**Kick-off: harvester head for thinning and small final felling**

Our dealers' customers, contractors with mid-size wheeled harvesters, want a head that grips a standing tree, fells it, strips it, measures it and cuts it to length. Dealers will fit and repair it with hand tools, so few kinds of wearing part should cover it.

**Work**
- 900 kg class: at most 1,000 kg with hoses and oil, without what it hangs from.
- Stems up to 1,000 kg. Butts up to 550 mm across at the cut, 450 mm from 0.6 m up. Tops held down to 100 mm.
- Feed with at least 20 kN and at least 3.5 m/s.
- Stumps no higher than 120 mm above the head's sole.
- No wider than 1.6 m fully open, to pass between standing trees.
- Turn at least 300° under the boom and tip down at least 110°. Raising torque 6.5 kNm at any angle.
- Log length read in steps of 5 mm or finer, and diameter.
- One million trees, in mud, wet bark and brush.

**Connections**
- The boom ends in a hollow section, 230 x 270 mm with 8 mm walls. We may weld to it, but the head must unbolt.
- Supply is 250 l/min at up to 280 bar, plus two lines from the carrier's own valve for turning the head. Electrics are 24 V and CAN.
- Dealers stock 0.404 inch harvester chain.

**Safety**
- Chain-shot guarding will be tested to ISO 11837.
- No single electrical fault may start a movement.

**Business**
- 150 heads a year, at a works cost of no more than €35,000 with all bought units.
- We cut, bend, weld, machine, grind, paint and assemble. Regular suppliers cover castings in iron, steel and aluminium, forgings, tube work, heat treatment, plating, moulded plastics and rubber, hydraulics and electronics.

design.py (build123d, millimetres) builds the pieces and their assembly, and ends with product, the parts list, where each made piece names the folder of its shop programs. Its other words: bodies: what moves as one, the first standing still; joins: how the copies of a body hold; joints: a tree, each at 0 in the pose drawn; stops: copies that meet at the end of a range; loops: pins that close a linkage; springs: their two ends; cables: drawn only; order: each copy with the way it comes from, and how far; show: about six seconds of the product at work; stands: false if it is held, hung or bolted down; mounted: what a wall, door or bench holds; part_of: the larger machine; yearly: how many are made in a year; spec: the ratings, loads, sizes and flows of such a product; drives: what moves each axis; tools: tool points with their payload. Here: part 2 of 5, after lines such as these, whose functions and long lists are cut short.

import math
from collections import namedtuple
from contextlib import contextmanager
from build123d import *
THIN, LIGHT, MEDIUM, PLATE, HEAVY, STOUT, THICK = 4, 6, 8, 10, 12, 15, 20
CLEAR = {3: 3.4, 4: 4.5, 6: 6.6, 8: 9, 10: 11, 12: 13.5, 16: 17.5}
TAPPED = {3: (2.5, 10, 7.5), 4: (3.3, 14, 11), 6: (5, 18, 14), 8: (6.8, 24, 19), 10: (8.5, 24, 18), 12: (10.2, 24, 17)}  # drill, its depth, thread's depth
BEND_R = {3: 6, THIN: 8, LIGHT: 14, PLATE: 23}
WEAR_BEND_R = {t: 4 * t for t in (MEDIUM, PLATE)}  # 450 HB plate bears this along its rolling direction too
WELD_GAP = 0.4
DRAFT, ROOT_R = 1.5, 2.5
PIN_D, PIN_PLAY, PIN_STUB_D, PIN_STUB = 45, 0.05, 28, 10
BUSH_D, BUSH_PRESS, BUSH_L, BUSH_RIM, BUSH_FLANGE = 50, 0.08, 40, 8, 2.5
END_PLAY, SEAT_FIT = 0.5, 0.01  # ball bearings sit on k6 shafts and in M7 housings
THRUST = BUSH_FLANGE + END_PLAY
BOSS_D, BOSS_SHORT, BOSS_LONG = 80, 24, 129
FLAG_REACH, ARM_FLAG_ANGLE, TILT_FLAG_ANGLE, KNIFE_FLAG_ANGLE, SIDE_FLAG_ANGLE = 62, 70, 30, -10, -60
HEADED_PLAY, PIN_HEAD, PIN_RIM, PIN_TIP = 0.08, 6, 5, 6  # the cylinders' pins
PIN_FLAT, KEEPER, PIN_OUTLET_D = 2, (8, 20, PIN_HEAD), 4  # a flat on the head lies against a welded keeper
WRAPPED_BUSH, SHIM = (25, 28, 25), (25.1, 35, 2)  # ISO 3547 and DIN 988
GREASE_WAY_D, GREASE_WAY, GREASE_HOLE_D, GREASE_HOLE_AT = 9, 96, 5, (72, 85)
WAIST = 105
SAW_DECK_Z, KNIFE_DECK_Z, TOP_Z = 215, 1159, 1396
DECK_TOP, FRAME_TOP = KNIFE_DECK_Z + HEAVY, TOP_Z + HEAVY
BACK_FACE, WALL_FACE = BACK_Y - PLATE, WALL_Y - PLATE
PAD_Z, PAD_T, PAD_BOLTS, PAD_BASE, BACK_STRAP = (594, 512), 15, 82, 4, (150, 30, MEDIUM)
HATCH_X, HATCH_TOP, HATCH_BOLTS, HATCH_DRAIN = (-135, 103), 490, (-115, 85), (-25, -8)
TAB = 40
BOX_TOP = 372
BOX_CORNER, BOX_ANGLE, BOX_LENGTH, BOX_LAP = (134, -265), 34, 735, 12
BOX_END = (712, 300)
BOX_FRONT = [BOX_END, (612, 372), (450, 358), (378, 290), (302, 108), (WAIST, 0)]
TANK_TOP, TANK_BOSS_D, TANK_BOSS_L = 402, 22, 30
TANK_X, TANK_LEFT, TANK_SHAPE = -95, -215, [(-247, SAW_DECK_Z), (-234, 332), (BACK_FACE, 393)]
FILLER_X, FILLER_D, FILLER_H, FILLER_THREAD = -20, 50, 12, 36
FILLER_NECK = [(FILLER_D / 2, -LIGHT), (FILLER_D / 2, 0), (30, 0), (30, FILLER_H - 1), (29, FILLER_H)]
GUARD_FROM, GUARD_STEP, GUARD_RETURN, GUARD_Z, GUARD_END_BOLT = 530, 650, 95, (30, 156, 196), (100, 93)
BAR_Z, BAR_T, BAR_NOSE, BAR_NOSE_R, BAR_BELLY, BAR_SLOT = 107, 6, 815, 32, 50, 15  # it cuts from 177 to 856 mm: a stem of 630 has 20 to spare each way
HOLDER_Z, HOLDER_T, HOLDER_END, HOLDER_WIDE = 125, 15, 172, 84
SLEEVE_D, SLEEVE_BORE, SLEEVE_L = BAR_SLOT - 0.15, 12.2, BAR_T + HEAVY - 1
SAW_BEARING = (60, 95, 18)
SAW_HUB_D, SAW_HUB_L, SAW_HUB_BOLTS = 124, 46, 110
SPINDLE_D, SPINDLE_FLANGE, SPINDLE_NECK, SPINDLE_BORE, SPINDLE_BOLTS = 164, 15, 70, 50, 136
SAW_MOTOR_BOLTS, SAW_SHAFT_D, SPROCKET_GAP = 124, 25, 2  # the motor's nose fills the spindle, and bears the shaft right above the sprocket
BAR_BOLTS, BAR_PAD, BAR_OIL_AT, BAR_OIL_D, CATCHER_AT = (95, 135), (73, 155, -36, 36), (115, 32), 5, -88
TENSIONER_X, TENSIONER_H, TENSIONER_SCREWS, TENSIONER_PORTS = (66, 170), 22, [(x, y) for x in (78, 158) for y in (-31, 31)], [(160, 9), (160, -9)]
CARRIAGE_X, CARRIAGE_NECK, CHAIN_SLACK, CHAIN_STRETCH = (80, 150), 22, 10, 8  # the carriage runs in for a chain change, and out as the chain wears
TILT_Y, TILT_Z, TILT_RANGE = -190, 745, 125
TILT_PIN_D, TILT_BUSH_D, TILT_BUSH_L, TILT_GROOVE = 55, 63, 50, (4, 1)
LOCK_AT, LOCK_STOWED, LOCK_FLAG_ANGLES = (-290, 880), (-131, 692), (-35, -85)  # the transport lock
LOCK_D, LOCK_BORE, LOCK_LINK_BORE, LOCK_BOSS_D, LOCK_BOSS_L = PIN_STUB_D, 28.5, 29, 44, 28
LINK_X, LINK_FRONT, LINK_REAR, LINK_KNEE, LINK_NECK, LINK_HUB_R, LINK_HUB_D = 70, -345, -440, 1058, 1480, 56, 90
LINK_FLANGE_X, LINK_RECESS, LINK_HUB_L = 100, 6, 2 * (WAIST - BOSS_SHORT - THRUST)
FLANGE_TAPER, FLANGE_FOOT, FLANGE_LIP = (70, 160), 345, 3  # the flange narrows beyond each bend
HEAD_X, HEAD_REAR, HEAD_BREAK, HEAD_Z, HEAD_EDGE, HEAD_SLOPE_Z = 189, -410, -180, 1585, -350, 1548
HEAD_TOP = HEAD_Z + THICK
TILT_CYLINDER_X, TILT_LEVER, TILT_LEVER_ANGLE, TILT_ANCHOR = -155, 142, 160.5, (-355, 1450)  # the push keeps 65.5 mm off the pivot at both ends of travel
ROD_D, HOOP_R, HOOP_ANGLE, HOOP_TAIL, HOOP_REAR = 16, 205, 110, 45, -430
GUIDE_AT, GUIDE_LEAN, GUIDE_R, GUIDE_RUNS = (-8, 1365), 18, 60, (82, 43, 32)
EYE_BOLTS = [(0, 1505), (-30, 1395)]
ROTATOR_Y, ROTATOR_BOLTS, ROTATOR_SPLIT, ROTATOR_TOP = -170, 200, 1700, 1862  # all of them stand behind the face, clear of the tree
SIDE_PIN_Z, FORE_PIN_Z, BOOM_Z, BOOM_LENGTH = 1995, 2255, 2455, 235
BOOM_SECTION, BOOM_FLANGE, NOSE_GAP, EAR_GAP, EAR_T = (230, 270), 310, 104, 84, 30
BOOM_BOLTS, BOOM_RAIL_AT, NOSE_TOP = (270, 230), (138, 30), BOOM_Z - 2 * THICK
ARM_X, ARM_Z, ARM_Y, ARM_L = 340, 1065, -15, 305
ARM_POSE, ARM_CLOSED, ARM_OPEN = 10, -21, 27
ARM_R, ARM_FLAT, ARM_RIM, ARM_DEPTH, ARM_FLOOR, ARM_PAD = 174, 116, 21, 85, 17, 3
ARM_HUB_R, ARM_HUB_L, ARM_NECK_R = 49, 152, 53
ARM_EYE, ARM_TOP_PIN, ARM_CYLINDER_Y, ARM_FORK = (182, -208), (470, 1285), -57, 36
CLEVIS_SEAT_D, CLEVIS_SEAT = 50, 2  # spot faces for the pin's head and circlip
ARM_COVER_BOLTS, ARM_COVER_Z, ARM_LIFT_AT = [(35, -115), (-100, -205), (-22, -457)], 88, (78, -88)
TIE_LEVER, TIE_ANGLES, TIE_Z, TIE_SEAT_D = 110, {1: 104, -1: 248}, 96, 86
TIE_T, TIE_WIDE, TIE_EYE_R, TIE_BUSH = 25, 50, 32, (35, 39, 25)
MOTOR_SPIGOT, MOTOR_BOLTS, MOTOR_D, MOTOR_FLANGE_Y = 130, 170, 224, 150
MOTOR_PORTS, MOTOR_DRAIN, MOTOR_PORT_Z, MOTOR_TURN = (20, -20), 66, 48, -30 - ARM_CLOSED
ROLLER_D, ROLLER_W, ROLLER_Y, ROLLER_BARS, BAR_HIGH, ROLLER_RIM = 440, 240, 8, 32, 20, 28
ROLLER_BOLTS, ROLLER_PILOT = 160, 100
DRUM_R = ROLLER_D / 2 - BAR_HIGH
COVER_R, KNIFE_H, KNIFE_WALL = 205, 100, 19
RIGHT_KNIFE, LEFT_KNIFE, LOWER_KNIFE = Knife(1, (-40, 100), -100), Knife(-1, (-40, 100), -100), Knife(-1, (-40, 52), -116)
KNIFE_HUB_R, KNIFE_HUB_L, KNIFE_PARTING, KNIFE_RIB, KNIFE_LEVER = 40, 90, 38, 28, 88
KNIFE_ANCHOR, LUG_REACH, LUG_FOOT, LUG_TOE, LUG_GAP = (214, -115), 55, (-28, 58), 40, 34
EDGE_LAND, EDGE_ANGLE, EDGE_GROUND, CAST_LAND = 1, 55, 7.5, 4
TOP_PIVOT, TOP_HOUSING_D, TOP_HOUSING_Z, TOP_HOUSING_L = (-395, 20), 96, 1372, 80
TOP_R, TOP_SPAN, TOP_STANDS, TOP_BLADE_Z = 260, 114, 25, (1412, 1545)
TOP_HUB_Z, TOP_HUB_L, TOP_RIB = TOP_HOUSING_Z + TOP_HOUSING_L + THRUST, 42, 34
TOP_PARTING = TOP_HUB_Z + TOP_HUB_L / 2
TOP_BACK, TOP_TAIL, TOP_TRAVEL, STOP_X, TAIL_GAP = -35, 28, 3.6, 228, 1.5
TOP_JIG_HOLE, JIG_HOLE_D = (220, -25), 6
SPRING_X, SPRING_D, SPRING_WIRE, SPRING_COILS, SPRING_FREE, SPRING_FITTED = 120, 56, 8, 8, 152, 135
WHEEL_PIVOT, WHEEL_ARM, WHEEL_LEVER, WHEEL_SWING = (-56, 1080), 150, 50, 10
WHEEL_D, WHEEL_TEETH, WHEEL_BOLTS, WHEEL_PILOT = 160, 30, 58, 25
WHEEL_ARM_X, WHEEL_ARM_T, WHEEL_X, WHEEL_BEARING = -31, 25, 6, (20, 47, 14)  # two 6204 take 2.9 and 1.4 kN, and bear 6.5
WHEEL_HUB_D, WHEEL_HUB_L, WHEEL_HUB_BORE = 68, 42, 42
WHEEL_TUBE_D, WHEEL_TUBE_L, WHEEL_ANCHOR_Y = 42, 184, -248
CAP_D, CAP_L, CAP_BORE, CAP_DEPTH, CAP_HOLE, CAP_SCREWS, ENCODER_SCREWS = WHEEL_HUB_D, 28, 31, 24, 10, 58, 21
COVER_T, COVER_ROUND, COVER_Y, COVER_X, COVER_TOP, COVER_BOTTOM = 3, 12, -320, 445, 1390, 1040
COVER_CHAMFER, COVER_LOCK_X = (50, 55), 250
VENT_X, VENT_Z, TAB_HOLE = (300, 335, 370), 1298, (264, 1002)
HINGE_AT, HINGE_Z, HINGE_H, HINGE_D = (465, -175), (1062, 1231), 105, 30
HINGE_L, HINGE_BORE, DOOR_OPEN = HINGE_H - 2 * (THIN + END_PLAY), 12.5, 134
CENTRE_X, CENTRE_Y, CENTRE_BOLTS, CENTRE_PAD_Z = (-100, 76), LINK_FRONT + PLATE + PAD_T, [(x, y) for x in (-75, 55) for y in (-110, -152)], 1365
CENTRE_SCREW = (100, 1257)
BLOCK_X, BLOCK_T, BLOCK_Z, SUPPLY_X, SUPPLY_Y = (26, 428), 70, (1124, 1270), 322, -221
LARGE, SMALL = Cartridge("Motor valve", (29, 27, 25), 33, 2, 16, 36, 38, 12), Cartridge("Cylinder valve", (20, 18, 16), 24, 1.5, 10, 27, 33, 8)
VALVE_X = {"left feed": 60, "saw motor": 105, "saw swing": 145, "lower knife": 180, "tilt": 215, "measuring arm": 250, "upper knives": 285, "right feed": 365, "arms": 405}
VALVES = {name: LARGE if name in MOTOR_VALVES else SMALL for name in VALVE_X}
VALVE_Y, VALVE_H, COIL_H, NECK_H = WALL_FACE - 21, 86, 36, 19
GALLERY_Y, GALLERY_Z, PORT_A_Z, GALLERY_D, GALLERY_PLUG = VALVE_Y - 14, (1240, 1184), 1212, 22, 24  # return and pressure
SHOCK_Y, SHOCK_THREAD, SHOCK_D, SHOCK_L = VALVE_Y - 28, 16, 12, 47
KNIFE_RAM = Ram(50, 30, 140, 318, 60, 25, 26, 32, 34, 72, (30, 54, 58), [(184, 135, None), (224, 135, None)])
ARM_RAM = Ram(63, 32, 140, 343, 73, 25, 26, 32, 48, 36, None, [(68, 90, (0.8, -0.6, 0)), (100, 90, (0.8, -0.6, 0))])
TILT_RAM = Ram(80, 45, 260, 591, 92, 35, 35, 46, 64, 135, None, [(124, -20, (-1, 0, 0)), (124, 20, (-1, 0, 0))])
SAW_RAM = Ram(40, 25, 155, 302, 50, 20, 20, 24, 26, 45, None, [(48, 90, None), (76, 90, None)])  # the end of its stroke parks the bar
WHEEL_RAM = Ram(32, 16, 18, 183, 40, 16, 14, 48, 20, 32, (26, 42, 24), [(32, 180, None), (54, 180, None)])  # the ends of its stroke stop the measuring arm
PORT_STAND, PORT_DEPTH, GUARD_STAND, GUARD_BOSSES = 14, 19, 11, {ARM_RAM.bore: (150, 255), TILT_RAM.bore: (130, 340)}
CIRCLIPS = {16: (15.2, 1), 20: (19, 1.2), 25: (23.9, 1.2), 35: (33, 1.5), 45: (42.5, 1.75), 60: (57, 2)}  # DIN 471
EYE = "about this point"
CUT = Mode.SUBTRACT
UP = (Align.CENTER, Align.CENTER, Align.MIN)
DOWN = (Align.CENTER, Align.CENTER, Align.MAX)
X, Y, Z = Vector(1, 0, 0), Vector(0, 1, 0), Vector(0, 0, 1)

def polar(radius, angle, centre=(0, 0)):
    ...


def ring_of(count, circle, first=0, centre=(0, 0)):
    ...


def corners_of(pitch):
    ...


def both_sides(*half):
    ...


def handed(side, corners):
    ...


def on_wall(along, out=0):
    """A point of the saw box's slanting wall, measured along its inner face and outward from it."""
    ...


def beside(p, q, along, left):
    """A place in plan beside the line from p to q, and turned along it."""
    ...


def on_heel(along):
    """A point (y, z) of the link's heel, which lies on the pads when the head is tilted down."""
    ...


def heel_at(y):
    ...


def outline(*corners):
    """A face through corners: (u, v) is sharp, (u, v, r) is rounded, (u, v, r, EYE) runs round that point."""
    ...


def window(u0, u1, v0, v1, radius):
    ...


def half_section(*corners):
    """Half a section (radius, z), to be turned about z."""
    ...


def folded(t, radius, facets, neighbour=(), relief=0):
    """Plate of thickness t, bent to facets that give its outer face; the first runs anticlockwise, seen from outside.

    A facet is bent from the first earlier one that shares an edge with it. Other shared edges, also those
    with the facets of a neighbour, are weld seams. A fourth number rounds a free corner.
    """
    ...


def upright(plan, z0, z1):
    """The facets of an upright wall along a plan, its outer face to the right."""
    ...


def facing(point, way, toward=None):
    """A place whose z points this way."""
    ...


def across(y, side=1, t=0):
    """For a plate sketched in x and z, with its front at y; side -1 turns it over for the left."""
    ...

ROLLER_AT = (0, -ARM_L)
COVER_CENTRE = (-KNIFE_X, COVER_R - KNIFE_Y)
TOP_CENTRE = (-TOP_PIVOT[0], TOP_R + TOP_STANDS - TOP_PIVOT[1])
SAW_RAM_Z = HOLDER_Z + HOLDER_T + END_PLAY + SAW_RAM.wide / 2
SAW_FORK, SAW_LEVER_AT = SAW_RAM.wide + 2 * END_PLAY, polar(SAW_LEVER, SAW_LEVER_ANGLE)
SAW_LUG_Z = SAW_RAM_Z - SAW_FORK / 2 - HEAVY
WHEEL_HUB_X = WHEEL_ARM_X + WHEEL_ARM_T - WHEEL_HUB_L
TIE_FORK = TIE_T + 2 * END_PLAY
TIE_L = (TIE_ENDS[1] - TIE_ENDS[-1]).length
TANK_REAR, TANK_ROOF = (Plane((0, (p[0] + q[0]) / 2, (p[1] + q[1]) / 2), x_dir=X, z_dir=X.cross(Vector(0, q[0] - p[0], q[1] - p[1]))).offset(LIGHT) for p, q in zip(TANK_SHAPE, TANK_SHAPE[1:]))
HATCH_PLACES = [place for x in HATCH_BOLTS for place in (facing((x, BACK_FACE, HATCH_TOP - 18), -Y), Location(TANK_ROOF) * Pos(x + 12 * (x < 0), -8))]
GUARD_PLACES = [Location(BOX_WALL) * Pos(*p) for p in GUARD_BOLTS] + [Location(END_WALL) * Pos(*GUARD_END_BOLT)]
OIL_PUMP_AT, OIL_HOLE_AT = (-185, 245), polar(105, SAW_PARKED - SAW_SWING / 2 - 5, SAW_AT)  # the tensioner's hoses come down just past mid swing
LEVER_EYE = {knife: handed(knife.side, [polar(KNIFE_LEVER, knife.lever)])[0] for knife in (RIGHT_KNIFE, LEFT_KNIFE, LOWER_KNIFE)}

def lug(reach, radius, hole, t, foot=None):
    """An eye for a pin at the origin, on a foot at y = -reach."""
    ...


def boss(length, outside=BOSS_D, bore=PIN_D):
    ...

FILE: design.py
def make_tank_boss():
    """Welded tight into the tank's roof, so that the hatch's bolts let no oil out."""
    with BuildPart() as boss:
        Cylinder(TANK_BOSS_D / 2, TANK_BOSS_L, align=DOWN)
        add(tapped(Pos(), 10), mode=CUT)
    return boss.part


def make_tank_side():
    with BuildPart() as plate:
        with BuildSketch():
            add(outline((-257, SAW_DECK_Z), (BACK_FACE, SAW_DECK_Z), (BACK_FACE, TANK_TOP), (-195, BOX_TOP), (BOX_CORNER[1], BOX_TOP), (BOX_CORNER[1], SAW_DECK_Z + 8)))
            with Locations(OIL_PUMP_AT):
                Circle(8, mode=CUT)
        extrude(amount=STOUT)
    return plate.part


def make_filler_neck():
    with BuildPart() as neck:
        revolve(half_section((FILLER_THREAD / 2, -LIGHT), *FILLER_NECK, (FILLER_THREAD / 2, FILLER_H)))
    return neck.part


def make_hatch():
    """Covers the hose opening in the back plate, and shields the tank's roof."""
    crease = TANK_SHAPE[2][1] + LIGHT / TANK_ROOF.z_dir.Z
    fold = [(x, BACK_FACE, crease) for x in HATCH_X]
    low = [(*TANK_ROOF.from_local_coords((x, -28)), 8) for x in (HATCH_X[0] + 18, HATCH_X[1])]
    with BuildPart() as plate:
        add(folded(THIN, BEND_R[THIN], [[fold[0], *[(x, BACK_FACE, HATCH_TOP, 8) for x in HATCH_X], fold[1]], [fold[0], *low, fold[1]]]))
        with Locations(*[place * Pos(0, 0, THIN) for place in HATCH_PLACES]):
            Hole(CLEAR[10] / 2, THIN)
        with Locations(Location(TANK_ROOF) * Pos(*HATCH_DRAIN, THIN)):
            Hole(6, THIN)
    return plate.part


def make_shot_guard():
    """Wear plate round the back of the sprocket. A broken chain flies along the bar's line; this covers its whole swing, and 10 degrees more each way."""
    low, high, ear = GUARD_Z
    start, step, corner, tip = on_wall(GUARD_FROM), on_wall(GUARD_STEP), on_wall(BOX_LENGTH), tuple(beside(*BOX_FRONT[:2], GUARD_RETURN, 0).position)[:2]
    first = [(*start, low, 10), (*corner, low), (*corner, high), (*step, high, 10), (*step, ear, 10), (*start, ear, 10)]
    with BuildPart() as plate:
        add(folded(PLATE, WEAR_BEND_R[PLATE], [first, *upright([corner, BOX_END, tip], low, high)]))
        with Locations(*GUARD_PLACES):
            Hole(6, PLATE)
    return plate.part


# ---------------------------------------------------------------- Covers


def valve_cover(side, inner):
    """A door hinged at the shoulder. inner: its free edge, from the lower tab up to the top. The corners stay open."""
    rim = [(inner[-1][0], COVER_TOP), (COVER_X - COVER_CHAMFER[0], COVER_TOP), (COVER_X, COVER_TOP - COVER_CHAMFER[1]), (COVER_X, COVER_BOTTOM + 16)]
    face = [*rim, (COVER_X - 28, COVER_BOTTOM), (282, COVER_BOTTOM, 6), (282, 977, 10), *inner[:-1]]
    at = lambda y, c: (side * c[0], y, *c[1:])
    front = WALL_FACE - 2
    flanges = [[at(COVER_Y, p), at(COVER_Y, q), at(front, q), at(front, p)] for p, q in zip(rim, rim[1:])]
    with BuildPart() as cover:
        add(folded(COVER_T, COVER_ROUND, [[at(COVER_Y, c) for c in face[::-side]], *flanges], relief=COVER_T))
        with BuildSketch(across(COVER_Y + COVER_T)):
            with Locations(*[(side * x, VENT_Z) for x in VENT_X]):
                SlotOverall(26, 9, rotation=side * 30)
            with Locations(*handed(side, [TAB_HOLE])):
                Circle(7)
        extrude(amount=COVER_T, mode=CUT)
    return cover.part


def make_right_cover():
    return valve_cover(1, [(185, 966, 10), (126, 1300), (126, COVER_TOP)])


def make_left_cover():
    return valve_cover(-1, [(212, 977, 10), (212, COVER_TOP)])


def make_door_tab():
    """Stands on a door, and is bolted to a tab on the top plate."""
    return lug(FRAME_TOP + TAB / 2 - COVER_TOP, 15, CLEAR[10], PLATE, (-TAB / 2, TAB / 2))


def make_hinge_leaf():
    """A channel welded to a cover; the hinge bolt runs through its flanges, on the z axis."""
    near, far, rear, front = COVER_X - HINGE_AT[0], 27, -72, 18
    web = [(near, rear, 0), (far, rear, 0), (far, rear, HINGE_H), (near, rear, HINGE_H)]
    with BuildPart() as leaf:
        add(folded(THIN, BEND_R[THIN], [web, *[[(near, rear, z), (far, rear, z), (far, front, z, 16), (near, front, z, 10)] for z in (0, HINGE_H)]]))
        Hole(HINGE_BORE / 2)
    return leaf.part


def make_centre_cover():
    """Shuts the hose room between the doors, and carries the pad on which the upright link rests; struts stand behind it."""
    top, (left, right) = FRAME_TOP + PLATE, CENTRE_X
    fold = [(left, CENTRE_Y, top), (right, CENTRE_Y, top)]
    face = [(left, 1045, 15), (150, 1045, 10), (167, 1060), (123, 1298), (123, COVER_TOP, 8), (right, COVER_TOP)]
    with BuildPart() as cover:
        add(folded(PLATE, BEND_R[PLATE], [[*[(x, CENTRE_Y, *rest) for x, *rest in face], fold[1], fold[0]], [*fold, (right, -88, top, 12), (left, -88, top, 12)]]))
        with Locations(*[(*p, top) for p in CENTRE_BOLTS]):
            Hole(CLEAR[10] / 2, PLATE)
        with Locations(*[facing((x * PAD_BOLTS / 2, CENTRE_Y, CENTRE_PAD_Z), -Y) for x in (-1, 1)]):
            Hole(4, PLATE)
        with Locations(across(CENTRE_Y) * Pos(*CENTRE_SCREW)):
            Hole(5, PLATE)
    return cover.part


# ---------------------------------------------------------------- Tilt link

HEAD_CHEEK = [(HEAD_X, HEAD_REAR), (HEAD_X, HEAD_BREAK), (150, -60)]
LINK_TIP = (ROTATOR_Y + 60, HEAD_Z - 15)
CHEEK_Z = COVER_TOP + 10  # the doors swing under the cheeks


def make_link_side():
    with BuildPart() as plate:
        with BuildSketch():
            add(outline((*on_heel(75), 15), (*heel_at(LINK_REAR), 60), (LINK_REAR, HEAD_SLOPE_Z + 10, 8), (HEAD_REAR + 15, HEAD_Z), (LINK_TIP[0], HEAD_Z), LINK_TIP, *[(LINK_FRONT, z, WEAR_BEND_R[PLATE] + PLATE) for z in (LINK_NECK, LINK_KNEE)], (TILT_Y, TILT_Z, LINK_HUB_R, EYE)))
            with Locations((TILT_Y, TILT_Z)):
                Circle((LINK_HUB_D + WELD_GAP) / 2, mode=CUT)
            with Locations(LOCK_AT):
                Circle(LOCK_LINK_BORE / 2, mode=CUT)
        extrude(amount=STOUT)
    return plate.part


def make_link_rib():
    """Keeps the box square at its knee."""
    with BuildPart() as plate:
        extrude(outline(*both_sides((LINK_X - STOUT, LINK_REAR + LINK_RECESS + PLATE), (LINK_X - STOUT, LINK_FRONT))), PLATE)
    return plate.part


def make_link_web():
    """The back of the link, between its sides."""
    rear = LINK_REAR + LINK_RECESS
    shape = [on_heel(80), heel_at(rear), (rear, HEAD_SLOPE_Z), (HEAD_EDGE - 6, HEAD_TOP - 2)]
    x = LINK_X - STOUT
    with BuildPart() as plate:
        add(folded(PLATE, 60, [[(-x, *p), (x, *p), (x, *q), (-x, *q)] for p, q in zip(shape, shape[1:])]))
        with Locations(*[facing((x, rear, z), -Y) for x, z in EYE_BOLTS]):
            Hole(6, PLATE)
    return plate.part


def make_link_flange():
    """The front of the link, wider than its sides. It runs round the neck and forks for the rotator's bolts, so that no weld ends in the corner."""
    neck, knee, hub = Vector(0, LINK_FRONT, LINK_NECK), Vector(0, LINK_FRONT, LINK_KNEE), Vector(0, TILT_Y, TILT_Z)
    slope = (hub - knee).normalized().rotate(Axis.X, math.degrees(math.asin(LINK_HUB_R / (hub - knee).length)))
    rise = (Vector(0, *LINK_TIP) - neck).normalized()
    taper = [(LINK_FLANGE_X, 0), (LINK_FLANGE_X, FLANGE_TAPER[0]), (LINK_X + FLANGE_LIP, FLANGE_TAPER[1])]
    fork = [(LINK_X - STOUT, FLANGE_TAPER[1]), (LINK_X - STOUT, FLANGE_TAPER[0], 20)]
    lower = [(*(knee + slope * along + X * x),) for x, along in both_sides(*taper, (LINK_X + FLANGE_LIP, FLANGE_FOOT))]
    upper = [(*(neck + rise * along + X * x), *corner) for x, along, *corner in both_sides(*taper, *fork)]
    with BuildPart() as plate:
        add(folded(PLATE, WEAR_BEND_R[PLATE], [[lower[0], upper[0], upper[-1], lower[-1]], lower, upper]))
    return plate.part


def make_link_hub():
    return boss(LINK_HUB_L, LINK_HUB_D, TILT_BUSH_D)


def make_link_top():
    """The rotator's seat. It ends behind the face on which the stem lies."""
    with BuildPart() as plate:
        with BuildSketch():
            add(outline(*both_sides((70, ROTATOR_Y + 150, 60), (HEAD_CHEEK[2][0], HEAD_CHEEK[2][1] + 8, 8), (HEAD_X, HEAD_BREAK, 30), (HEAD_X, HEAD_EDGE, 8))))
            with Locations(*ring_of(8, ROTATOR_BOLTS, 22.5, (0, ROTATOR_Y))):
                Circle(CLEAR[16] / 2, mode=CUT)
            with Locations((0, ROTATOR_Y)):
                Circle(110.4 / 2, mode=CUT)  # the rotator's spigot
        extrude(amount=THICK)
    return plate.part


def head_cheek(side):
    """A side of the link's head. The left one is also the outer lug of the tilt cylinder."""
    rear, fold, tip = handed(side, HEAD_CHEEK)
    crease = [(*fold, 1462), (*fold, HEAD_Z)]
    main = [(*rear, CHEEK_Z, 10), (fold[0], rear[1] + 70, CHEEK_Z + 2), *crease, (rear[0], HEAD_EDGE - 22, HEAD_Z), (*rear, HEAD_SLOPE_Z + 4)]
    with BuildPart() as plate:
        add(folded(PLATE, WEAR_BEND_R[PLATE], [main[::side], [*crease, (*tip, HEAD_Z), (*tip, 1560)]]))
        if side < 0:
            with Locations(facing((-HEAD_X, *TILT_ANCHOR), -X)):
                Hole(TILT_RAM.pin / 2, PLATE)
    return plate.part


def make_right_cheek():
    return head_cheek(1)


def make_left_cheek():
    return head_cheek(-1)


def head_back(side):
    """Closes the head on one side of the spine."""
    near, far = side * LINK_X, side * (HEAD_X - PLATE)
    crease = [(far, HEAD_REAR, HEAD_SLOPE_Z), (near, HEAD_REAR, HEAD_SLOPE_Z)]
    face = [(near, HEAD_REAR, 1315), (side * 125, HEAD_REAR, 1315, 8), (far, HEAD_REAR, CHEEK_Z), *crease]
    with BuildPart() as plate:
        add(folded(PLATE, WEAR_BEND_R[PLATE], [face[::side], [*crease, (near, HEAD_EDGE - 7.3, HEAD_TOP - 3), (far, HEAD_EDGE - 7.3, HEAD_TOP - 3)]]))
        with BuildSketch(across(HEAD_REAR + PLATE)):
            add(window(side * 90, side * 160, CHEEK_Z - 4, CHEEK_Z + 6, 4.5))
        extrude(amount=PLATE, mode=CUT)
    return plate.part


def make_right_head_back():
    return head_back(1)


def make_left_head_back():
    return head_back(-1)


def make_anchor_lug():
    """The tilt cylinder's inner lug. It reaches up to the link's top, which takes the push."""
    rear = HEAD_REAR + PLATE
    with BuildPart() as plate:
        with BuildSketch():
            add(outline((rear, TILT_ANCHOR[1] - 65), (*TILT_ANCHOR, 45, EYE), (-250, HEAD_Z), (HEAD_EDGE - 9, HEAD_Z), (rear, HEAD_SLOPE_Z - 5, WEAR_BEND_R[PLATE])))
            with Locations(TILT_ANCHOR):
                Circle(TILT_RAM.pin / 2, mode=CUT)
        extrude(amount=PLATE)
    return plate.part


def bent_rod(*moves):
    """Round bar from the origin along +x, bent to the left: a length, or (degrees, radius)."""
    with BuildPart() as rod:
        with BuildLine() as path:
            end, way = Vector(), X
            for move in moves:
                run = JernArc(end, way, move[1], move[0]) if isinstance(move, tuple) else Line(end, end + way * move)
                end, way = run @ 1, run % 1
        with BuildSketch(Plane.YZ):
            Circle(ROD_D / 2)
        sweep(path=path.line)
    return rod.part


HOOP_MOVES = (HOOP_TAIL, (HOOP_ANGLE, HOOP_R), HOOP_TAIL)
GUIDE_MOVES = (GUIDE_RUNS[0], (90, GUIDE_R), GUIDE_RUNS[1], (180, GUIDE_R), GUIDE_RUNS[2])


def make_hoop():
    """Keeps the hoses off the head's edge."""
    return bent_rod(*HOOP_MOVES)


def make_hose_guide():
    """The main bundle hangs through it."""
    return bent_rod(*GUIDE_MOVES)


# ---------------------------------------------------------------- The crane's nose


def make_boom_end():
    with BuildPart() as tube:
        with BuildSketch():
            RectangleRounded(*BOOM_SECTION, 20)
            RectangleRounded(BOOM_SECTION[0] - 2 * MEDIUM, BOOM_SECTION[1] - 2 * MEDIUM, 20 - MEDIUM, mode=CUT)
        extrude(amount=BOOM_LENGTH)
    return tube.part


def make_boom_flange():
    """One ends the boom, and the nose is bolted to it by the other."""
    with BuildPart() as plate:
        with BuildSketch():
            RectangleRounded(BOOM_FLANGE, BOOM_FLANGE, 30)
            RectangleRounded(NOSE_GAP - 24, 190, 30, mode=CUT)
            with Locations(*corners_of(BOOM_BOLTS)):
                Circle(CLEAR[16] / 2, mode=CUT)
        extrude(amount=THICK)
    return plate.part


def make_boom_rail():
    """Keeps branches off the boom's side."""
    with BuildPart() as rod:
        Cylinder(ROD_D / 2, BOOM_LENGTH, align=UP)
    return rod.part


def make_nose_plate():
    top = NOSE_TOP - FORE_PIN_Z
    with BuildPart() as plate:
        with BuildSketch():
            add(outline((-140, top), (-140, 70, 40), (0, 0, 72, EYE), (140, 20, 40), (140, top)))
            Circle(PIN_D / 2, mode=CUT)
            with Locations((0, FLAG_REACH)):
                Circle(6, mode=CUT)
        extrude(amount=THICK)
    return plate.part


def make_nose_web():
    with BuildPart() as plate:
        Box(NOSE_GAP, 85, PLATE, align=(Align.CENTER, Align.MAX, Align.MIN))
    return plate.part


# ---------------------------------------------------------------- Pins, bushes and flags


def main_pin(length, outlet=GREASE_HOLE_AT[0], groove=None, d=PIN_D):
    """Hardened and ground. The flag is welded on the stub at z = 0; grease comes out between the bushes."""
    r = (d - PIN_PLAY) / 2
    with BuildPart() as pin:
        revolve(half_section((0, PIN_STUB), (PIN_STUB_D / 2, PIN_STUB), (PIN_STUB_D / 2, 0), (r, 0), (r, 2 - length), (r - 1, -length), (0, -length)))
        if groove:
            add(circlip_groove(d, -groove), mode=CUT)
        add(drilled(facing((0, 0, PIN_STUB), Z), GREASE_WAY_D, GREASE_WAY, 10, 8), mode=CUT)
        add(drilled(facing((r, 0, -outlet), X), GREASE_HOLE_D, r - 1), mode=CUT)
    return pin.part


def drill_angle(d):
    """Drills over 25 mm are flat-bottomed."""
    return 140 if d <= 25 else 180


def drilled(place, d, depth, thread=None, thread_depth=0):
    """What a drill takes out under a place, with its point; a thread is plain, at its major diameter."""
    mouth = [(thread / 2, 0), (thread / 2, -thread_depth), (d / 2, -thread_depth)] if thread else [(d / 2, 0)]
    point = d / 2 * math.tan(math.radians(90 - drill_angle(d) / 2))
    return place * Solid.revolve(half_section((0, 0), *mouth, (d / 2, -depth), (0, -depth - point)), 360, Axis.Z)


def tapped(place, d):
    drill, depth, threaded = TAPPED[d]
    return drilled(place, drill, depth, d, threaded)


def circlip_groove(d, top):
    floor, t = CIRCLIPS[d]
    return Solid.revolve(half_section((floor / 2, top), (d, top), (d, top - t - 0.1), (floor / 2, top - t - 0.1)), 360, Axis.Z)


TOP_PIN_GRIP = TOP_HUB_L + TOP_HOUSING_L + 2 * THRUST
MAIN_PINS = {"Arm pin": (2 * WAIST,), "Tilt pin": (2 * WAIST, GREASE_HOLE_AT[1], None, TILT_PIN_D), "Knife pin": (FRAME_TOP - KNIFE_DECK_Z,), "Short pin": (KNIFE_HUB_L + 2 * (THRUST + BOSS_SHORT),), "Top knife pin": (TOP_PIN_GRIP + 8, GREASE_HOLE_AT[1], TOP_PIN_GRIP)}


def make_arm_pin():
    return main_pin(*MAIN_PINS["Arm pin"])


def make_tilt_pin():
    return main_pin(*MAIN_PINS["Tilt pin"])


def make_knife_pin():
    return main_pin(*MAIN_PINS["Knife pin"])


def make_short_pin():
    return main_pin(*MAIN_PINS["Short pin"])


def make_top_knife_pin():
    """Its end carries the angle sensor's magnet."""
    with BuildPart() as pin:
        add(main_pin(*MAIN_PINS["Top knife pin"]))
        add(tapped(facing((0, 0, -MAIN_PINS["Top knife pin"][0]), -Z), 8), mode=CUT)
    return pin.part


def make_lock_pin():
    """For transport it goes through both ears and both sides of the upright link."""
    r, length = LOCK_D / 2, 2 * WAIST
    with BuildPart() as pin:
        revolve(half_section((0, PIN_STUB), (r, PIN_STUB), (r, 4 - length), (r - 2, -length), (0, -length)))
    return pin.part


def make_flag():
    with BuildPart() as flag:
        with BuildSketch():
            add(outline((0, 0, 22, EYE), (FLAG_REACH, 0, 16, EYE)))
            Circle((PIN_STUB_D + WELD_GAP) / 2, mode=CUT)
            with Locations((FLAG_REACH, 0)):
                Circle(CLEAR[12] / 2, mode=CUT)
        extrude(amount=MEDIUM)
    return flag.part


BUSHES = {"Bush": (PIN_D, BUSH_D, BUSH_L), "Tilt bush": (TILT_PIN_D, TILT_BUSH_D, TILT_BUSH_L)}


def bush_faces(pin, seat, length):
    """The outside and the bore, as (radius, z); the flange bears on z = 0."""
    end, bore, outside, rim = BUSH_FLANGE - length, (pin + BUSH_PRESS) / 2, (seat + BUSH_PRESS) / 2, seat / 2 + BUSH_RIM
    return [(outside - 0.5, end), (outside, end + 1.5), (outside, 0), (rim, 0), (rim, BUSH_FLANGE)], [(bore, end), (bore, BUSH_FLANGE - 0.5), (bore + 0.5, BUSH_FLANGE)]


def flanged_bush(*sizes):
    """The flange is the thrust washer. Pressing it in closes its bore to the nominal size."""
    outside, inside = bush_faces(*sizes)
    with BuildPart() as bush:
        revolve(half_section(*outside, *reversed(inside)))
    return bush.part


def make_bush():
    return flanged_bush(*BUSHES["Bush"])


def make_tilt_bush():
    """Hardened steel, with a grease groove: the one beside the cylinder carries 100 MPa, too much for bronze."""
    (wide, deep), bore = TILT_GROOVE, (TILT_PIN_D + BUSH_PRESS) / 2
    with BuildPart() as bush:
        add(flanged_bush(*BUSHES["Tilt bush"]))
        with Locations((0, 0, BUSH_FLANGE - TILT_BUSH_L / 2)):
            Cylinder(bore + deep, wide, mode=CUT)
    return bush.part


def headed_pin(d, grip):
    """Its head bears on z = 0, and a circlip sits below the grip."""
    r, rim, length = (d - HEADED_PLAY) / 2, d / 2 + PIN_RIM, grip + END_PLAY + PIN_TIP
    with BuildPart() as pin:
        revolve(half_section((0, PIN_HEAD), (rim - 1, PIN_HEAD), (rim, PIN_HEAD - 1), (rim, 0), (r, 0), (r, 1.5 - length), (r - 1, -length), (0, -length)))
        add(circlip_groove(d, -grip - END_PLAY), mode=CUT)
    return pin.part


def locked_pin(d, grip, outlet=None):
    """A headed pin, hardened and ground. Its flat keeps it from turning in the lugs; grease comes out in the eye's bush."""
    with BuildPart() as pin:
        add(headed_pin(d, grip))
        with Locations((d / 2 + PIN_FLAT, 0, 0)):
            Box(PIN_RIM, 2 * d, PIN_HEAD, align=(Align.MIN, Align.CENTER, Align.MIN), mode=CUT)
        if outlet:
            add(drilled(facing((0, 0, PIN_HEAD), Z), GREASE_WAY_D, PIN_HEAD + outlet + PIN_OUTLET_D, 10, 8), mode=CUT)
            add(drilled(facing((0, d / 2, -outlet), Y), PIN_OUTLET_D, d / 2 - 1), mode=CUT)
    return pin.part


CLEVIS_FACES = (ARM_PAD + CLEVIS_SEAT, ARM_DEPTH - CLEVIS_SEAT)
LOCKED_PINS = {
    "Cylinder pin": (KNIFE_RAM.pin, LUG_GAP + 2 * PLATE, LUG_GAP / 2 + PLATE),
    "Clevis pin": (ARM_RAM.pin, CLEVIS_FACES[1] - CLEVIS_FACES[0], CLEVIS_FACES[1] - ARM_Y + ARM_CYLINDER_Y),
    "Tilt foot pin": (TILT_RAM.pin, TILT_RAM.wide + 2 + 2 * STOUT, TILT_RAM.wide / 2 + 1 + STOUT),
    "Tilt head pin": (TILT_RAM.pin, TILT_RAM.wide + 2 + 2 * PLATE, TILT_RAM.wide / 2 + 1 + PLATE),
    "Saw anchor pin": (SAW_RAM.pin, SAW_DECK_Z - SAW_LUG_Z, SAW_DECK_Z - SAW_RAM_Z),
    "Saw lever pin": (SAW_RAM.pin, HOLDER_T + SAW_FORK + PLATE, SAW_RAM_Z - HOLDER_Z),
    "Tie pin": (TIE_BUSH[0], TIE_FORK + 2 * PLATE, None),
}
HEADED_PINS = {
    "Wheel arm pin": (WRAPPED_BUSH[0], 2 * WAIST + SHIM[2]),
    "Wheel anchor pin": (WHEEL_RAM.pin, WHEEL_RAM.wide + 1 + 2 * PLATE),
    "Wheel lever pin": (WHEEL_RAM.pin, WHEEL_RAM.fork[1]),
}


def keeper_at(d):
    return Pos(d / 2 + PIN_FLAT + END_PLAY, 0)


def make_pin_keeper():
    with BuildPart() as bar:
        Box(*KEEPER, align=(Align.MIN, Align.CENTER, Align.MIN))
    return bar.part

def make_cylinder_pin():
    return locked_pin(*LOCKED_PINS["Cylinder pin"])


def make_clevis_pin():
    return locked_pin(*LOCKED_PINS["Clevis pin"])


def make_tilt_foot_pin():
    return locked_pin(*LOCKED_PINS["Tilt foot pin"])


def make_tilt_head_pin():
    return locked_pin(*LOCKED_PINS["Tilt head pin"])


def make_saw_anchor_pin():
    return locked_pin(*LOCKED_PINS["Saw anchor pin"])


def make_saw_lever_pin():
    return locked_pin(*LOCKED_PINS["Saw lever pin"])


def make_tie_pin():
    return locked_pin(*LOCKED_PINS["Tie pin"])


def make_wheel_arm_pin():
    return headed_pin(*HEADED_PINS["Wheel arm pin"])


def make_wheel_anchor_pin():
    return headed_pin(*HEADED_PINS["Wheel anchor pin"])


def make_wheel_lever_pin():
    return headed_pin(*HEADED_PINS["Wheel lever pin"])


# ---------------------------------------------------------------- Roller arms and rollers
# An arm hangs from its pin at the origin along -y; z = 0 is its front, x points outward on the right arm.


def drafted(face, low, parting, high, draft=DRAFT):
    """A cast form of this outline, which draws both ways from the parting."""
    face = Pos(0, 0, parting) * face
    halves = [extrude(face, abs(z - parting), dir=Z * (z - parting), taper=draft, mode=Mode.PRIVATE) for z in (low, high) if z != parting]
    return halves[0].fuse(*halves[1:]) if len(halves) > 1 else halves[0]


def roots(part):
    """The long hollow edges of a casting, where its ribs and pads meet its walls."""
    found = []
    for edge in part.edges().filter_by(lambda edge: edge.length > 120):
        a, b, *_ = [face.normal_at(edge @ 0.5) for face in part.faces() if edge in face.edges()] * 2
        if a.get_angle(b) > 25 and part.is_inside(edge @ 0.5 + (a - b).normalized() * 0.3):
            found.append(edge)
    return found


def disc(at, radius):
    return Pos(*at) * Face(Wire.make_circle(radius))


def arm_outline(inset):
    """Round where it guards the motor, flat where it closes against the waist."""
    reach = math.sqrt(ARM_R**2 - ARM_FLAT**2)
    flat = [(*polar(along, 90 - ARM_CLOSED, polar(ARM_FLAT - inset, 180 - ARM_CLOSED, ROLLER_AT)), radius - inset) for along, radius in ((reach + 20, 80), (-reach - 5 + 0.4 * inset, 50))]
    neck = (0, -100, 55 - inset, EYE) if inset else (0, 0, ARM_NECK_R, EYE)
    waist = (*polar(ARM_R + 4 - inset, 46, ROLLER_AT), 40 + inset)
    return outline(neck, *flat, (*ROLLER_AT, ARM_R - inset, EYE), waist)


def arm_casting(side, stock=0):
    """A dish for the motor, with hub, clevis and bosses. stock: what the mill takes off its seats."""
    middle = ARM_Y - ARM_CYLINDER_Y
    cheek = outline((*ARM_EYE, 30, EYE), *[polar(ARM_R - 14, angle, ROLLER_AT) for angle in (44, 24, 4)])
    with BuildPart() as arm:
        extrude(Pos(0, 0, ARM_PAD) * arm_outline(0), ARM_DEPTH - ARM_PAD, taper=DRAFT)
        fillet(arm.edges().group_by(Axis.Z)[-1], 8)
        extrude(Pos(0, 0, ARM_DEPTH + 1) * arm_outline(ARM_RIM), ARM_DEPTH + 1 - ARM_FLOOR, dir=-Z, taper=2, mode=CUT)
        fillet(arm.edges().filter_by_position(Axis.Z, ARM_FLOOR - 0.1, ARM_FLOOR + 0.1), 6)
        add(drafted(disc((0, 0), ARM_HUB_R), -stock, ARM_PAD, ARM_HUB_L + stock))
        add(drafted(disc(ROLLER_AT, ARM_FLAT - 3), -stock, ARM_PAD, ARM_PAD))
        add(drafted(disc(ARM_LIFT_AT, 20), ARM_PAD, ARM_PAD, ARM_COVER_Z + stock))
        add(drafted(outline((*ARM_COVER_BOLTS[0], 18, EYE), (*polar(22, 60, ARM_COVER_BOLTS[0]), 26, EYE)), ARM_PAD, ARM_PAD, ARM_DEPTH))
        for p in ARM_COVER_BOLTS:
            add(drafted(disc(p, 17), ARM_PAD, ARM_PAD, ARM_COVER_Z + stock))
        add(drafted(cheek, ARM_PAD, ARM_PAD, middle - ARM_FORK / 2))
        add(drafted(cheek, middle + ARM_FORK / 2, middle + ARM_FORK / 2, ARM_DEPTH))
        fillet(roots(arm.part), ROOT_R)
        if side < 0:
            mirror(about=Plane.YZ, mode=Mode.REPLACE)
    return arm.part


def motor_bolts(side):
    return handed(side, ring_of(6, MOTOR_BOLTS, MOTOR_TURN, ROLLER_AT))


def roller_arm(side):
    with BuildPart() as arm:
        add(arm_casting(side))
        for places, d in (([(0, 0)], BUSH_D), ([ROLLER_AT], MOTOR_SPIGOT + 0.2), (motor_bolts(side), CLEAR[16]), (handed(side, [ARM_EYE]), ARM_RAM.pin)):
            with Locations(*places):
                Hole(d / 2)
        with Locations(*[(*p, ARM_FLOOR - 1) for p in motor_bolts(side)]):
            Cylinder(13, 10, align=UP, mode=CUT)
        with Locations(*[facing((*handed(side, [ARM_EYE])[0], z), way) for z, way in zip(CLEVIS_FACES, (-Z, Z))]):
            Cylinder(CLEVIS_SEAT_D / 2, CLEVIS_SEAT, align=UP, mode=CUT)
        extrude(Pos(0, 0, TIE_Z) * (disc((0, 0), ARM_HUB_R) - disc((0, 0), TIE_SEAT_D / 2)), ARM_HUB_L, mode=CUT)  # seat of the tie levers
        add(tapped(Pos(*handed(side, [ARM_LIFT_AT])[0], ARM_COVER_Z), 12), mode=CUT)  # for a lifting eye
        for p in handed(side, ARM_COVER_BOLTS):
            add(tapped(Pos(*p, ARM_COVER_Z), 10), mode=CUT)
    return arm.part


def make_right_arm():
    return roller_arm(1)


def make_left_arm():
    return roller_arm(-1)


def make_motor_cover():
    """Leaves the outer part of the dish open for the hoses."""
    with BuildPart() as plate:
        with BuildSketch():
            add(outline((52, -92, 15), (74, -215, 40), (72, -345, 15), (-8, -474, 10), (-62, -458, 30), (-152, -215, 60), (-84, -136, 20), (-14, -136, 15), (12, -94, 10)))
            with Locations(*ARM_COVER_BOLTS):
                Circle(CLEAR[10] / 2, mode=CUT)
        extrude(amount=THIN)
    return plate.part


def make_tie_lever():
    """Two on an arm's hub make the fork for the tie rod."""
    with BuildPart() as plate:
        with BuildSketch():
            add(outline((0, 0, TIE_SEAT_D / 2 + 15, EYE), (TIE_LEVER, 0, TIE_EYE_R, EYE)))
            Circle((TIE_SEAT_D + WELD_GAP) / 2, mode=CUT)
            with Locations((TIE_LEVER, 0)):
                Circle(TIE_BUSH[0] / 2, mode=CUT)
        extrude(amount=PLATE)
    return plate.part


def make_tie_rod():
    """With one roller blocked it carries the other cylinder's whole push: 160 kN at most, and it buckles at 320."""
    with BuildPart() as rod:
        with BuildSketch():
            Rectangle(TIE_L, TIE_WIDE)
            with GridLocations(TIE_L, 0, 2, 1):
                Circle(TIE_EYE_R)
            fillet([v for v in vertices() if abs(abs(v.Y) - TIE_WIDE / 2) < 0.01], 40)
            with GridLocations(TIE_L, 0, 2, 1):
                Circle(TIE_BUSH[1] / 2, mode=CUT)
        extrude(amount=TIE_T)
    return rod.part


def cylinder_guard(ram, web, wide, back, start, wings, end):
    """A channel on two bosses of a barrel, drawn in the cylinder's place. The arm guard's wings begin past the ports."""
    stand = ram.tube / 2 + GUARD_STAND + COVER_T
    facets = [[(start, stand, -web), (start, stand, web), (wings, stand, web), (end, stand, web), (end, stand, -web), (wings, stand, -web)]]
    facets += [[(wings, stand, s * web), (end, stand, s * web), (end, stand - back, s * wide, 12), (wings + 15, stand - back, s * wide, 12)] for s in (1, -1)]
    with BuildPart() as guard:
        add(folded(COVER_T, BEND_R[COVER_T], facets))
        with Locations(*[facing((x, stand, 0), Y) for x in GUARD_BOSSES[ram.bore]]):
            Hole(CLEAR[8] / 2, COVER_T)
    return guard.part


def make_arm_guard():
    return cylinder_guard(ARM_RAM, web=41, wide=41, back=60, start=-35, wings=112, end=305)


def make_tilt_guard():
    return cylinder_guard(TILT_RAM, web=24, wide=49, back=30, start=68, wings=85, end=420)


def make_drum():
    with BuildPart() as drum:
        Cylinder(DRUM_R, ROLLER_W, align=UP)
        Hole(DRUM_R - MEDIUM)
    return drum.part


def make_roller_web():
    with BuildPart() as web:
        with BuildSketch():
            Circle(DRUM_R - MEDIUM - WELD_GAP / 2)
            Circle((ROLLER_PILOT + 0.3) / 2, mode=CUT)
            with PolarLocations(ROLLER_BOLTS / 2, 8):
                Circle(CLEAR[12] / 2, mode=CUT)
        extrude(amount=HEAVY)
    return web.part


def make_roller_rim():
    with BuildPart() as rim:
        Cylinder(DRUM_R - MEDIUM - WELD_GAP / 2, MEDIUM, align=UP)
        Hole(DRUM_R - ROLLER_RIM)
    return rim.part


def make_tooth_bar():
    """Six teeth on a foot that limits their bite. Every second bar is turned round, which staggers the teeth."""
    pitch, foot = 37, 9
    teeth = [c for k in range(6) for x in [ROLLER_W / 2 - 4 - pitch * k] for c in ((x, foot), (x - 6, BAR_HIGH), (x - 17, BAR_HIGH), (x - 23, foot))]
    with BuildPart() as bar:
        extrude(outline((4 - ROLLER_W / 2, 0), (ROLLER_W / 2 - 4, 0), *teeth, (4 - ROLLER_W / 2, foot)), MEDIUM)
    return bar.part


# ---------------------------------------------------------------- Knives
# A side knife turns about z at the origin; drawn as the right one, closed on the stem of full cover.


def arc_band(centre, shape, start, span):
    """A section (radius, z) swept about an upright axis."""
    return Pos(*centre) * Rot(0, 0, start) * Solid.revolve(half_section(*shape), span, Axis.Z)


def blade_section(radius, low, parting, high, blunt=False):
    """Hollow face at this radius, edge on top; the skirt's edge cuts when the stem runs back."""
    lean = lambda z: abs(z - parting) * math.tan(math.radians(DRAFT))
    back, edge, slope = radius + KNIFE_WALL, radius + lean(high), math.tan(math.radians(EDGE_ANGLE))
    heel = back - lean(high - 18)
    tip = [(edge + CAST_LAND, high), (edge + EDGE_LAND + EDGE_GROUND / slope, high - EDGE_GROUND)] if blunt else [(edge + EDGE_LAND, high)]
    bevel = (heel, high - (heel - edge - EDGE_LAND) * slope)
    return [(radius, parting), (edge, high), *tip, bevel, (back, parting), (back - lean(low + 10), low + 10), (radius + lean(low) + 6, low), (radius + lean(low), low)]


def blade(centre, radius, heights, start, span, blunt):
    """heights: skirt, parting and edge. The ends draw from the parting too."""
    low, parting, high = heights
    band = arc_band(centre, blade_section(radius, *heights, blunt), start, span)
    sector = outline(centre, *[polar(2 * radius, start + span * k / 3, centre) for k in range(4)])
    return band & drafted(sector, low - 1, parting, high + 1, 3)


def knife_casting(kind, stock=0):
    """Blade, rib, neck, hub and lever. With stock, the edge is blunt and the hub is longer."""
    on = lambda radius, angle: polar(COVER_R + radius, angle, COVER_CENTRE)
    ribs = (KNIFE_PARTING - KNIFE_RIB / 2, KNIFE_PARTING, KNIFE_PARTING + KNIFE_RIB / 2)
    start, end = kind.arc
    belly = start + 3 * (end - start) / 7
    with BuildPart() as knife:
        add(blade(COVER_CENTRE, COVER_R, (0, KNIFE_PARTING, KNIFE_H), start, end - start, stock))
        with BuildSketch(mode=Mode.PRIVATE) as rib:
            with BuildLine():
                Polyline(on(10, start + 2), (-20, -5), (32, 4))
                ThreePointArc((32, 4), on(56, belly), on(27, end - 3))
                Line(on(27, end - 3), on(10, end - 2))
                ThreePointArc(on(10, end - 2), on(10, belly), on(10, start + 2))
            make_face()
        add(drafted(rib.face(), *ribs, 12))
        add(drafted(outline(on(3, start + 14), on(3, start + 1), (0, 0, 26, EYE), (*on(17, start + 14), 2)), 6, KNIFE_PARTING, KNIFE_HUB_L - 14))
        add(drafted(disc((0, 0), KNIFE_HUB_R), -stock, KNIFE_PARTING, KNIFE_HUB_L + stock))
        add(drafted(outline((0, 0, 25, EYE), (*polar(KNIFE_LEVER, kind.lever), 25, EYE)), *ribs, 3))
        fillet(roots(knife.part), ROOT_R)
        if kind.side < 0:
            mirror(about=Plane.YZ, mode=Mode.REPLACE)
    return knife.part


def side_knife(kind):
    with BuildPart() as knife:
        add(knife_casting(kind))
        Hole(BUSH_D / 2)
        with Locations(LEVER_EYE[kind]):
            Hole(WRAPPED_BUSH[1] / 2)
    return knife.part


def make_right_knife():
    return side_knife(RIGHT_KNIFE)


def make_left_knife():
    return side_knife(LEFT_KNIFE)


def make_lower_knife():
    """Shorter than the upper ones, so that it closes past the saw box."""
    return side_knife(LOWER_KNIFE)


def top_knife_casting(stock=0):
    """Turns about z at the origin, with its parting at z = 0. An arm carries the blade; a tail runs in the stop's window."""
    on = lambda radius, angle: polar(TOP_R + radius, 270 + angle, TOP_CENTRE)
    back, tail, half = TOP_BACK - TOP_PIVOT[1], STOP_X + THICK + 4 - TOP_PIVOT[0], TOP_SPAN / 2
    (low, high), rib = (z - TOP_PARTING for z in TOP_BLADE_Z), TOP_RIB / 2
    with BuildPart() as knife:
        add(blade(TOP_CENTRE, TOP_R, (low, 0, high), 270 - half, TOP_SPAN, stock))
        for s in (1, -1):
            with BuildSketch(Plane.XZ):
                add(outline(*[(TOP_CENTRE[0] + s * x, z) for x, z in ((160, high + 1), (245, high + 1), (245, 2))]))
            extrude(amount=-TOP_R, mode=CUT)  # the blade's ends slope
        add(arc_band(TOP_CENTRE, [(TOP_R + 8, -rib + 2), (TOP_R + 36, -rib + 5, 5), (TOP_R + 39, 0), (TOP_R + 36, rib - 5, 5), (TOP_R + 8, rib - 2)], 276 - half, TOP_SPAN - 12))
        add(drafted(outline((0, -28), (130, back), (tail, back), (tail, back + TOP_TAIL), (tail - 60, back + TOP_TAIL), on(25, 28), on(14, 0), on(25, -28), (0, 28)), -rib, 0, rib))
        add(drafted(outline((0, 0, 44, EYE), (*polar(FLAG_REACH, KNIFE_FLAG_ANGLE), 18, EYE)), -TOP_HUB_L / 2 - stock, 0, TOP_HUB_L / 2 + stock))
        fillet(roots(knife.part), ROOT_R)
    return knife.part


def make_top_knife():
    with BuildPart() as knife:
        add(top_knife_casting())
        Hole(PIN_D / 2)
        with Locations(TOP_JIG_HOLE):
            Hole(JIG_HOLE_D / 2)
        add(tapped(Pos(*polar(FLAG_REACH, KNIFE_FLAG_ANGLE), TOP_HUB_L / 2), 12), mode=CUT)
    return knife.part


def make_top_knife_spring():
    with BuildPart() as spring:
        Cylinder(SPRING_D / 2, SPRING_FITTED, align=UP)
        Hole(SPRING_D / 2 - SPRING_WIRE)
    return spring.part


# ---------------------------------------------------------------- Measuring wheel


def make_wheel_arm():
    """Pivot at the origin, wheel below, cylinder above."""
    with BuildPart() as arm:
        extrude(outline((0, WHEEL_LEVER, 16, EYE), (0, 0, 30, EYE), (0, -WHEEL_ARM, WHEEL_HUB_D / 2 + 10, EYE), (0, 0, 30, EYE)), WHEEL_ARM_T)
        for y, d in ((0, WHEEL_TUBE_D + WELD_GAP), (WHEEL_LEVER, WHEEL_RAM.pin), (-WHEEL_ARM, WHEEL_HUB_D + WELD_GAP)):
            with Locations((0, y)):
                Hole(d / 2)
    return arm.part


def make_wheel_hub():
    """Holds the two bearings apart, each against a shoulder."""
    seat, wide = (WHEEL_BEARING[1] - SEAT_FIT) / 2, WHEEL_BEARING[2]
    end = [(WHEEL_HUB_BORE / 2, wide), (seat, wide), (seat, 0.5), (seat + 0.5, 0), (WHEEL_HUB_D / 2, 0)]
    with BuildPart() as hub:
        revolve(half_section(*end, *[(r, WHEEL_HUB_L - z) for r, z in reversed(end)]))
        for p in ring_of(4, CAP_SCREWS, 45):
            add(tapped(facing((*p, 0), -Z), 4), mode=CUT)
    return hub.part


def make_wheel_tube():
    return boss(WHEEL_TUBE_L, WHEEL_TUBE_D, WRAPPED_BUSH[1])


SHAFT_CLIP, SHAFT_FLAT, SHAFT_FLAT_L = WHEEL_HUB_X - WHEEL_X, 3.2, 13
SHAFT_SHOULDER = SHAFT_CLIP + WHEEL_HUB_L
SHAFT_PILOT = [(WHEEL_PILOT / 2 - 1, 10), (WHEEL_PILOT / 2, 9), (WHEEL_PILOT / 2, 0), (37, 0)]
SHAFT_STEPS = [(3.5, SHAFT_CLIP - 18), (4, SHAFT_CLIP - 17.5), (4, SHAFT_CLIP - 4), (9.5, SHAFT_CLIP - 4), *[((WHEEL_BEARING[0] + SEAT_FIT) / 2, z) for z in (SHAFT_CLIP - 3.5, SHAFT_SHOULDER)], (13, SHAFT_SHOULDER), (13, -MEDIUM), (37, -MEDIUM)]


def make_wheel_shaft():
    """z = 0 is the wheel's seat; a flat on the thin end turns the encoder."""
    with BuildPart() as shaft:
        revolve(half_section((0, SHAFT_PILOT[0][1]), *SHAFT_PILOT, *reversed(SHAFT_STEPS), (0, SHAFT_STEPS[0][1])))
        add(circlip_groove(WHEEL_BEARING[0], SHAFT_CLIP), mode=CUT)
        with Locations((SHAFT_FLAT, 0, SHAFT_STEPS[0][1])):
            Box(4, 10, SHAFT_FLAT_L, align=(Align.MIN, Align.CENTER, Align.MIN), mode=CUT)
        with PolarLocations(WHEEL_BOLTS / 2, 8):
            Hole(4)
    return shaft.part


def make_measuring_wheel():
    step = 360 / WHEEL_TEETH
    with BuildPart() as wheel:
        with BuildSketch():
            add(outline(*[polar(WHEEL_D / 2 - depth, step * (k + part)) for k in range(WHEEL_TEETH) for part, depth in ((-0.06, 0), (0.06, 0), (0.42, 9), (0.58, 9))]))
            Circle((WHEEL_PILOT + 0.3) / 2, mode=CUT)
            with PolarLocations(WHEEL_BOLTS / 2, 8):
                Circle(CLEAR[8] / 2, mode=CUT)
        extrude(amount=HEAVY)
    return wheel.part


def make_encoder_cap():
    """Its mouth, at z = 0, shuts the hub."""
    with BuildPart() as cap:
        revolve(half_section((CAP_BORE / 2, 0), (CAP_D / 2, 0), (CAP_D / 2, CAP_L - 1), (CAP_D / 2 - 1, CAP_L), (CAP_HOLE / 2, CAP_L), (CAP_HOLE / 2, CAP_DEPTH), (CAP_BORE / 2, CAP_DEPTH)))
        with PolarLocations(CAP_SCREWS / 2, 4, 45):
            Hole(CLEAR[4] / 2)
        with PolarLocations(ENCODER_SCREWS / 2, 3):
            Hole(CLEAR[3] / 2)
    return cap.part


# ---------------------------------------------------------------- Saw
# The swinging pieces are drawn about the saw's axis, with the bar along +x.

SPINDLE_CLIP = HOLDER_Z + HOLDER_T - SAW_DECK_Z
SPINDLE_END, SPINDLE_SHOULDER = SPINDLE_CLIP - 7, SPINDLE_CLIP + 2 * SAW_BEARING[2]
SPINDLE_OUTSIDE = [(SAW_BEARING[0] / 2 - 1, SPINDLE_END), *[((SAW_BEARING[0] + SEAT_FIT) / 2, z) for z in (SPINDLE_END + 1, SPINDLE_SHOULDER)], (SPINDLE_NECK / 2, SPINDLE_SHOULDER), (SPINDLE_NECK / 2, 0), (SPINDLE_D / 2, 0)]
SPINDLE_INSIDE = [(SPINDLE_BORE / 2 + 1, SPINDLE_FLANGE), (SPINDLE_BORE / 2, SPINDLE_FLANGE - 1), (SPINDLE_BORE / 2, SPINDLE_END)]
HUB_INSIDE = [((SAW_BEARING[1] - SEAT_FIT) / 2 + r, z) for r, z in ((0.5, 0), (0, 0.5), (0, 2 * SAW_BEARING[2]), (-4, 2 * SAW_BEARING[2]), (-4, SAW_HUB_L))]
LEVER_POST_AT, LEVER_POST_D = polar(38, 250, SAW_LEVER_AT), 30
CATCHER = [(11, 0), (11, -36), (24, -36), (24, -41), (23, -42)]


def make_saw_spindle():
    """Hangs from the deck at z = 0. The holder swings round it, and the motor's nose runs through it."""
    with BuildPart() as spindle:
        revolve(half_section(*SPINDLE_OUTSIDE, (SPINDLE_D / 2, SPINDLE_FLANGE), *SPINDLE_INSIDE))
        add(circlip_groove(SAW_BEARING[0], SPINDLE_CLIP), mode=CUT)
        with PolarLocations(SPINDLE_BOLTS / 2, 4, 45):
            Hole(CLEAR[10] / 2)
        with PolarLocations(SAW_MOTOR_BOLTS / 2, 2, 90):
            Hole(6)
    return spindle.part


def make_saw_hub():
    with BuildPart() as hub:
        revolve(half_section((SAW_HUB_D / 2, 0), (SAW_HUB_D / 2, SAW_HUB_L - 2), (SAW_HUB_D / 2 - 2, SAW_HUB_L), *reversed(HUB_INSIDE)))
        for p in ring_of(6, SAW_HUB_BOLTS, 30):
            add(tapped(facing((*p, 0), -Z), 8), mode=CUT)
    return hub.part


def make_bar_holder():
    """Carries the tensioner, whose carriage runs in its slot, the swing lever and the chain catcher."""
    with BuildPart() as plate:
        with BuildSketch():
            add(outline((0, 0, 68, EYE), (HOLDER_END, -HOLDER_WIDE / 2, 10), (HOLDER_END, HOLDER_WIDE / 2, 10)))
            add(outline((0, 0, 64, EYE), (*SAW_LEVER_AT, 24, EYE), (*LEVER_POST_AT, 18, EYE), (CATCHER_AT, 0, 18, EYE)))
            Circle(SAW_BEARING[1] / 2 - 4, mode=CUT)
            add(window(CARRIAGE_X[0] - CHAIN_SLACK - 2, HOLDER_END + 10, -CARRIAGE_NECK / 2 - 1, CARRIAGE_NECK / 2 + 1, 2), mode=CUT)
            for places, d in ((ring_of(6, SAW_HUB_BOLTS, 30), CLEAR[8]), ([SAW_LEVER_AT], SAW_RAM.pin), ([(CATCHER_AT, 0)], CLEAR[10]), (TENSIONER_SCREWS, 8)):
                with Locations(*places):
                    Circle(d / 2, mode=CUT)
        extrude(amount=HOLDER_T)
    return plate.part


def make_lever_post():
    with BuildPart() as post:
        Cylinder(LEVER_POST_D / 2, SAW_FORK, align=UP)
    return post.part


def make_lever_cheek():
    """On its post, it makes a fork of the swing lever."""
    with BuildPart() as plate:
        with BuildSketch():
            add(outline((*SAW_LEVER_AT, 22, EYE), (*LEVER_POST_AT, LEVER_POST_D / 2 + 3, EYE)))
            with Locations(SAW_LEVER_AT):
                Circle(SAW_RAM.pin / 2, mode=CUT)
        extrude(amount=PLATE)
    return plate.part


def make_bar_clamp():
    """Holds the bar to the carriage, inside the chain, and shuts its oil holes from below."""
    with BuildPart() as plate:
        with BuildSketch():
            add(window(*BAR_PAD, 8))
            with Locations(*[(x, 0) for x in BAR_BOLTS]):
                Circle(BAR_SLOT / 2, mode=CUT)
        extrude(amount=HEAVY)
    return plate.part


def make_bar_sleeve():
    """Fills the bar's 15 mm slot round a bolt, so that the bar can't turn."""
    with BuildPart() as sleeve:
        Cylinder(SLEEVE_D / 2, SLEEVE_L, align=UP)
        chamfer(sleeve.edges().filter_by(GeomType.CIRCLE), 0.5)
        Hole(SLEEVE_BORE / 2)
    return sleeve.part


def make_chain_catcher():
    """A thrown chain wraps round it."""
    with BuildPart() as post:
        revolve(half_section((0, 0), *CATCHER, (0, CATCHER[-1][1])))
        add(tapped(Pos(), 10), mode=CUT)
    return post.part


# ---------------------------------------------------------------- Manifold and head module


VALVE_PLACES = {kind: [Pos(x, VALVE_Y, BLOCK_Z[1]) for name, x in VALVE_X.items() if VALVES[name] is kind] for kind in (LARGE, SMALL)}
GALLERY_ENDS = [facing((x, GALLERY_Y, z), way) for x, way in zip(BLOCK_X, (-X, X)) for z in GALLERY_Z]
SHOCK_PLACES = [place * Pos(0, SHOCK_Y - VALVE_Y) for place in VALVE_PLACES[SMALL]]
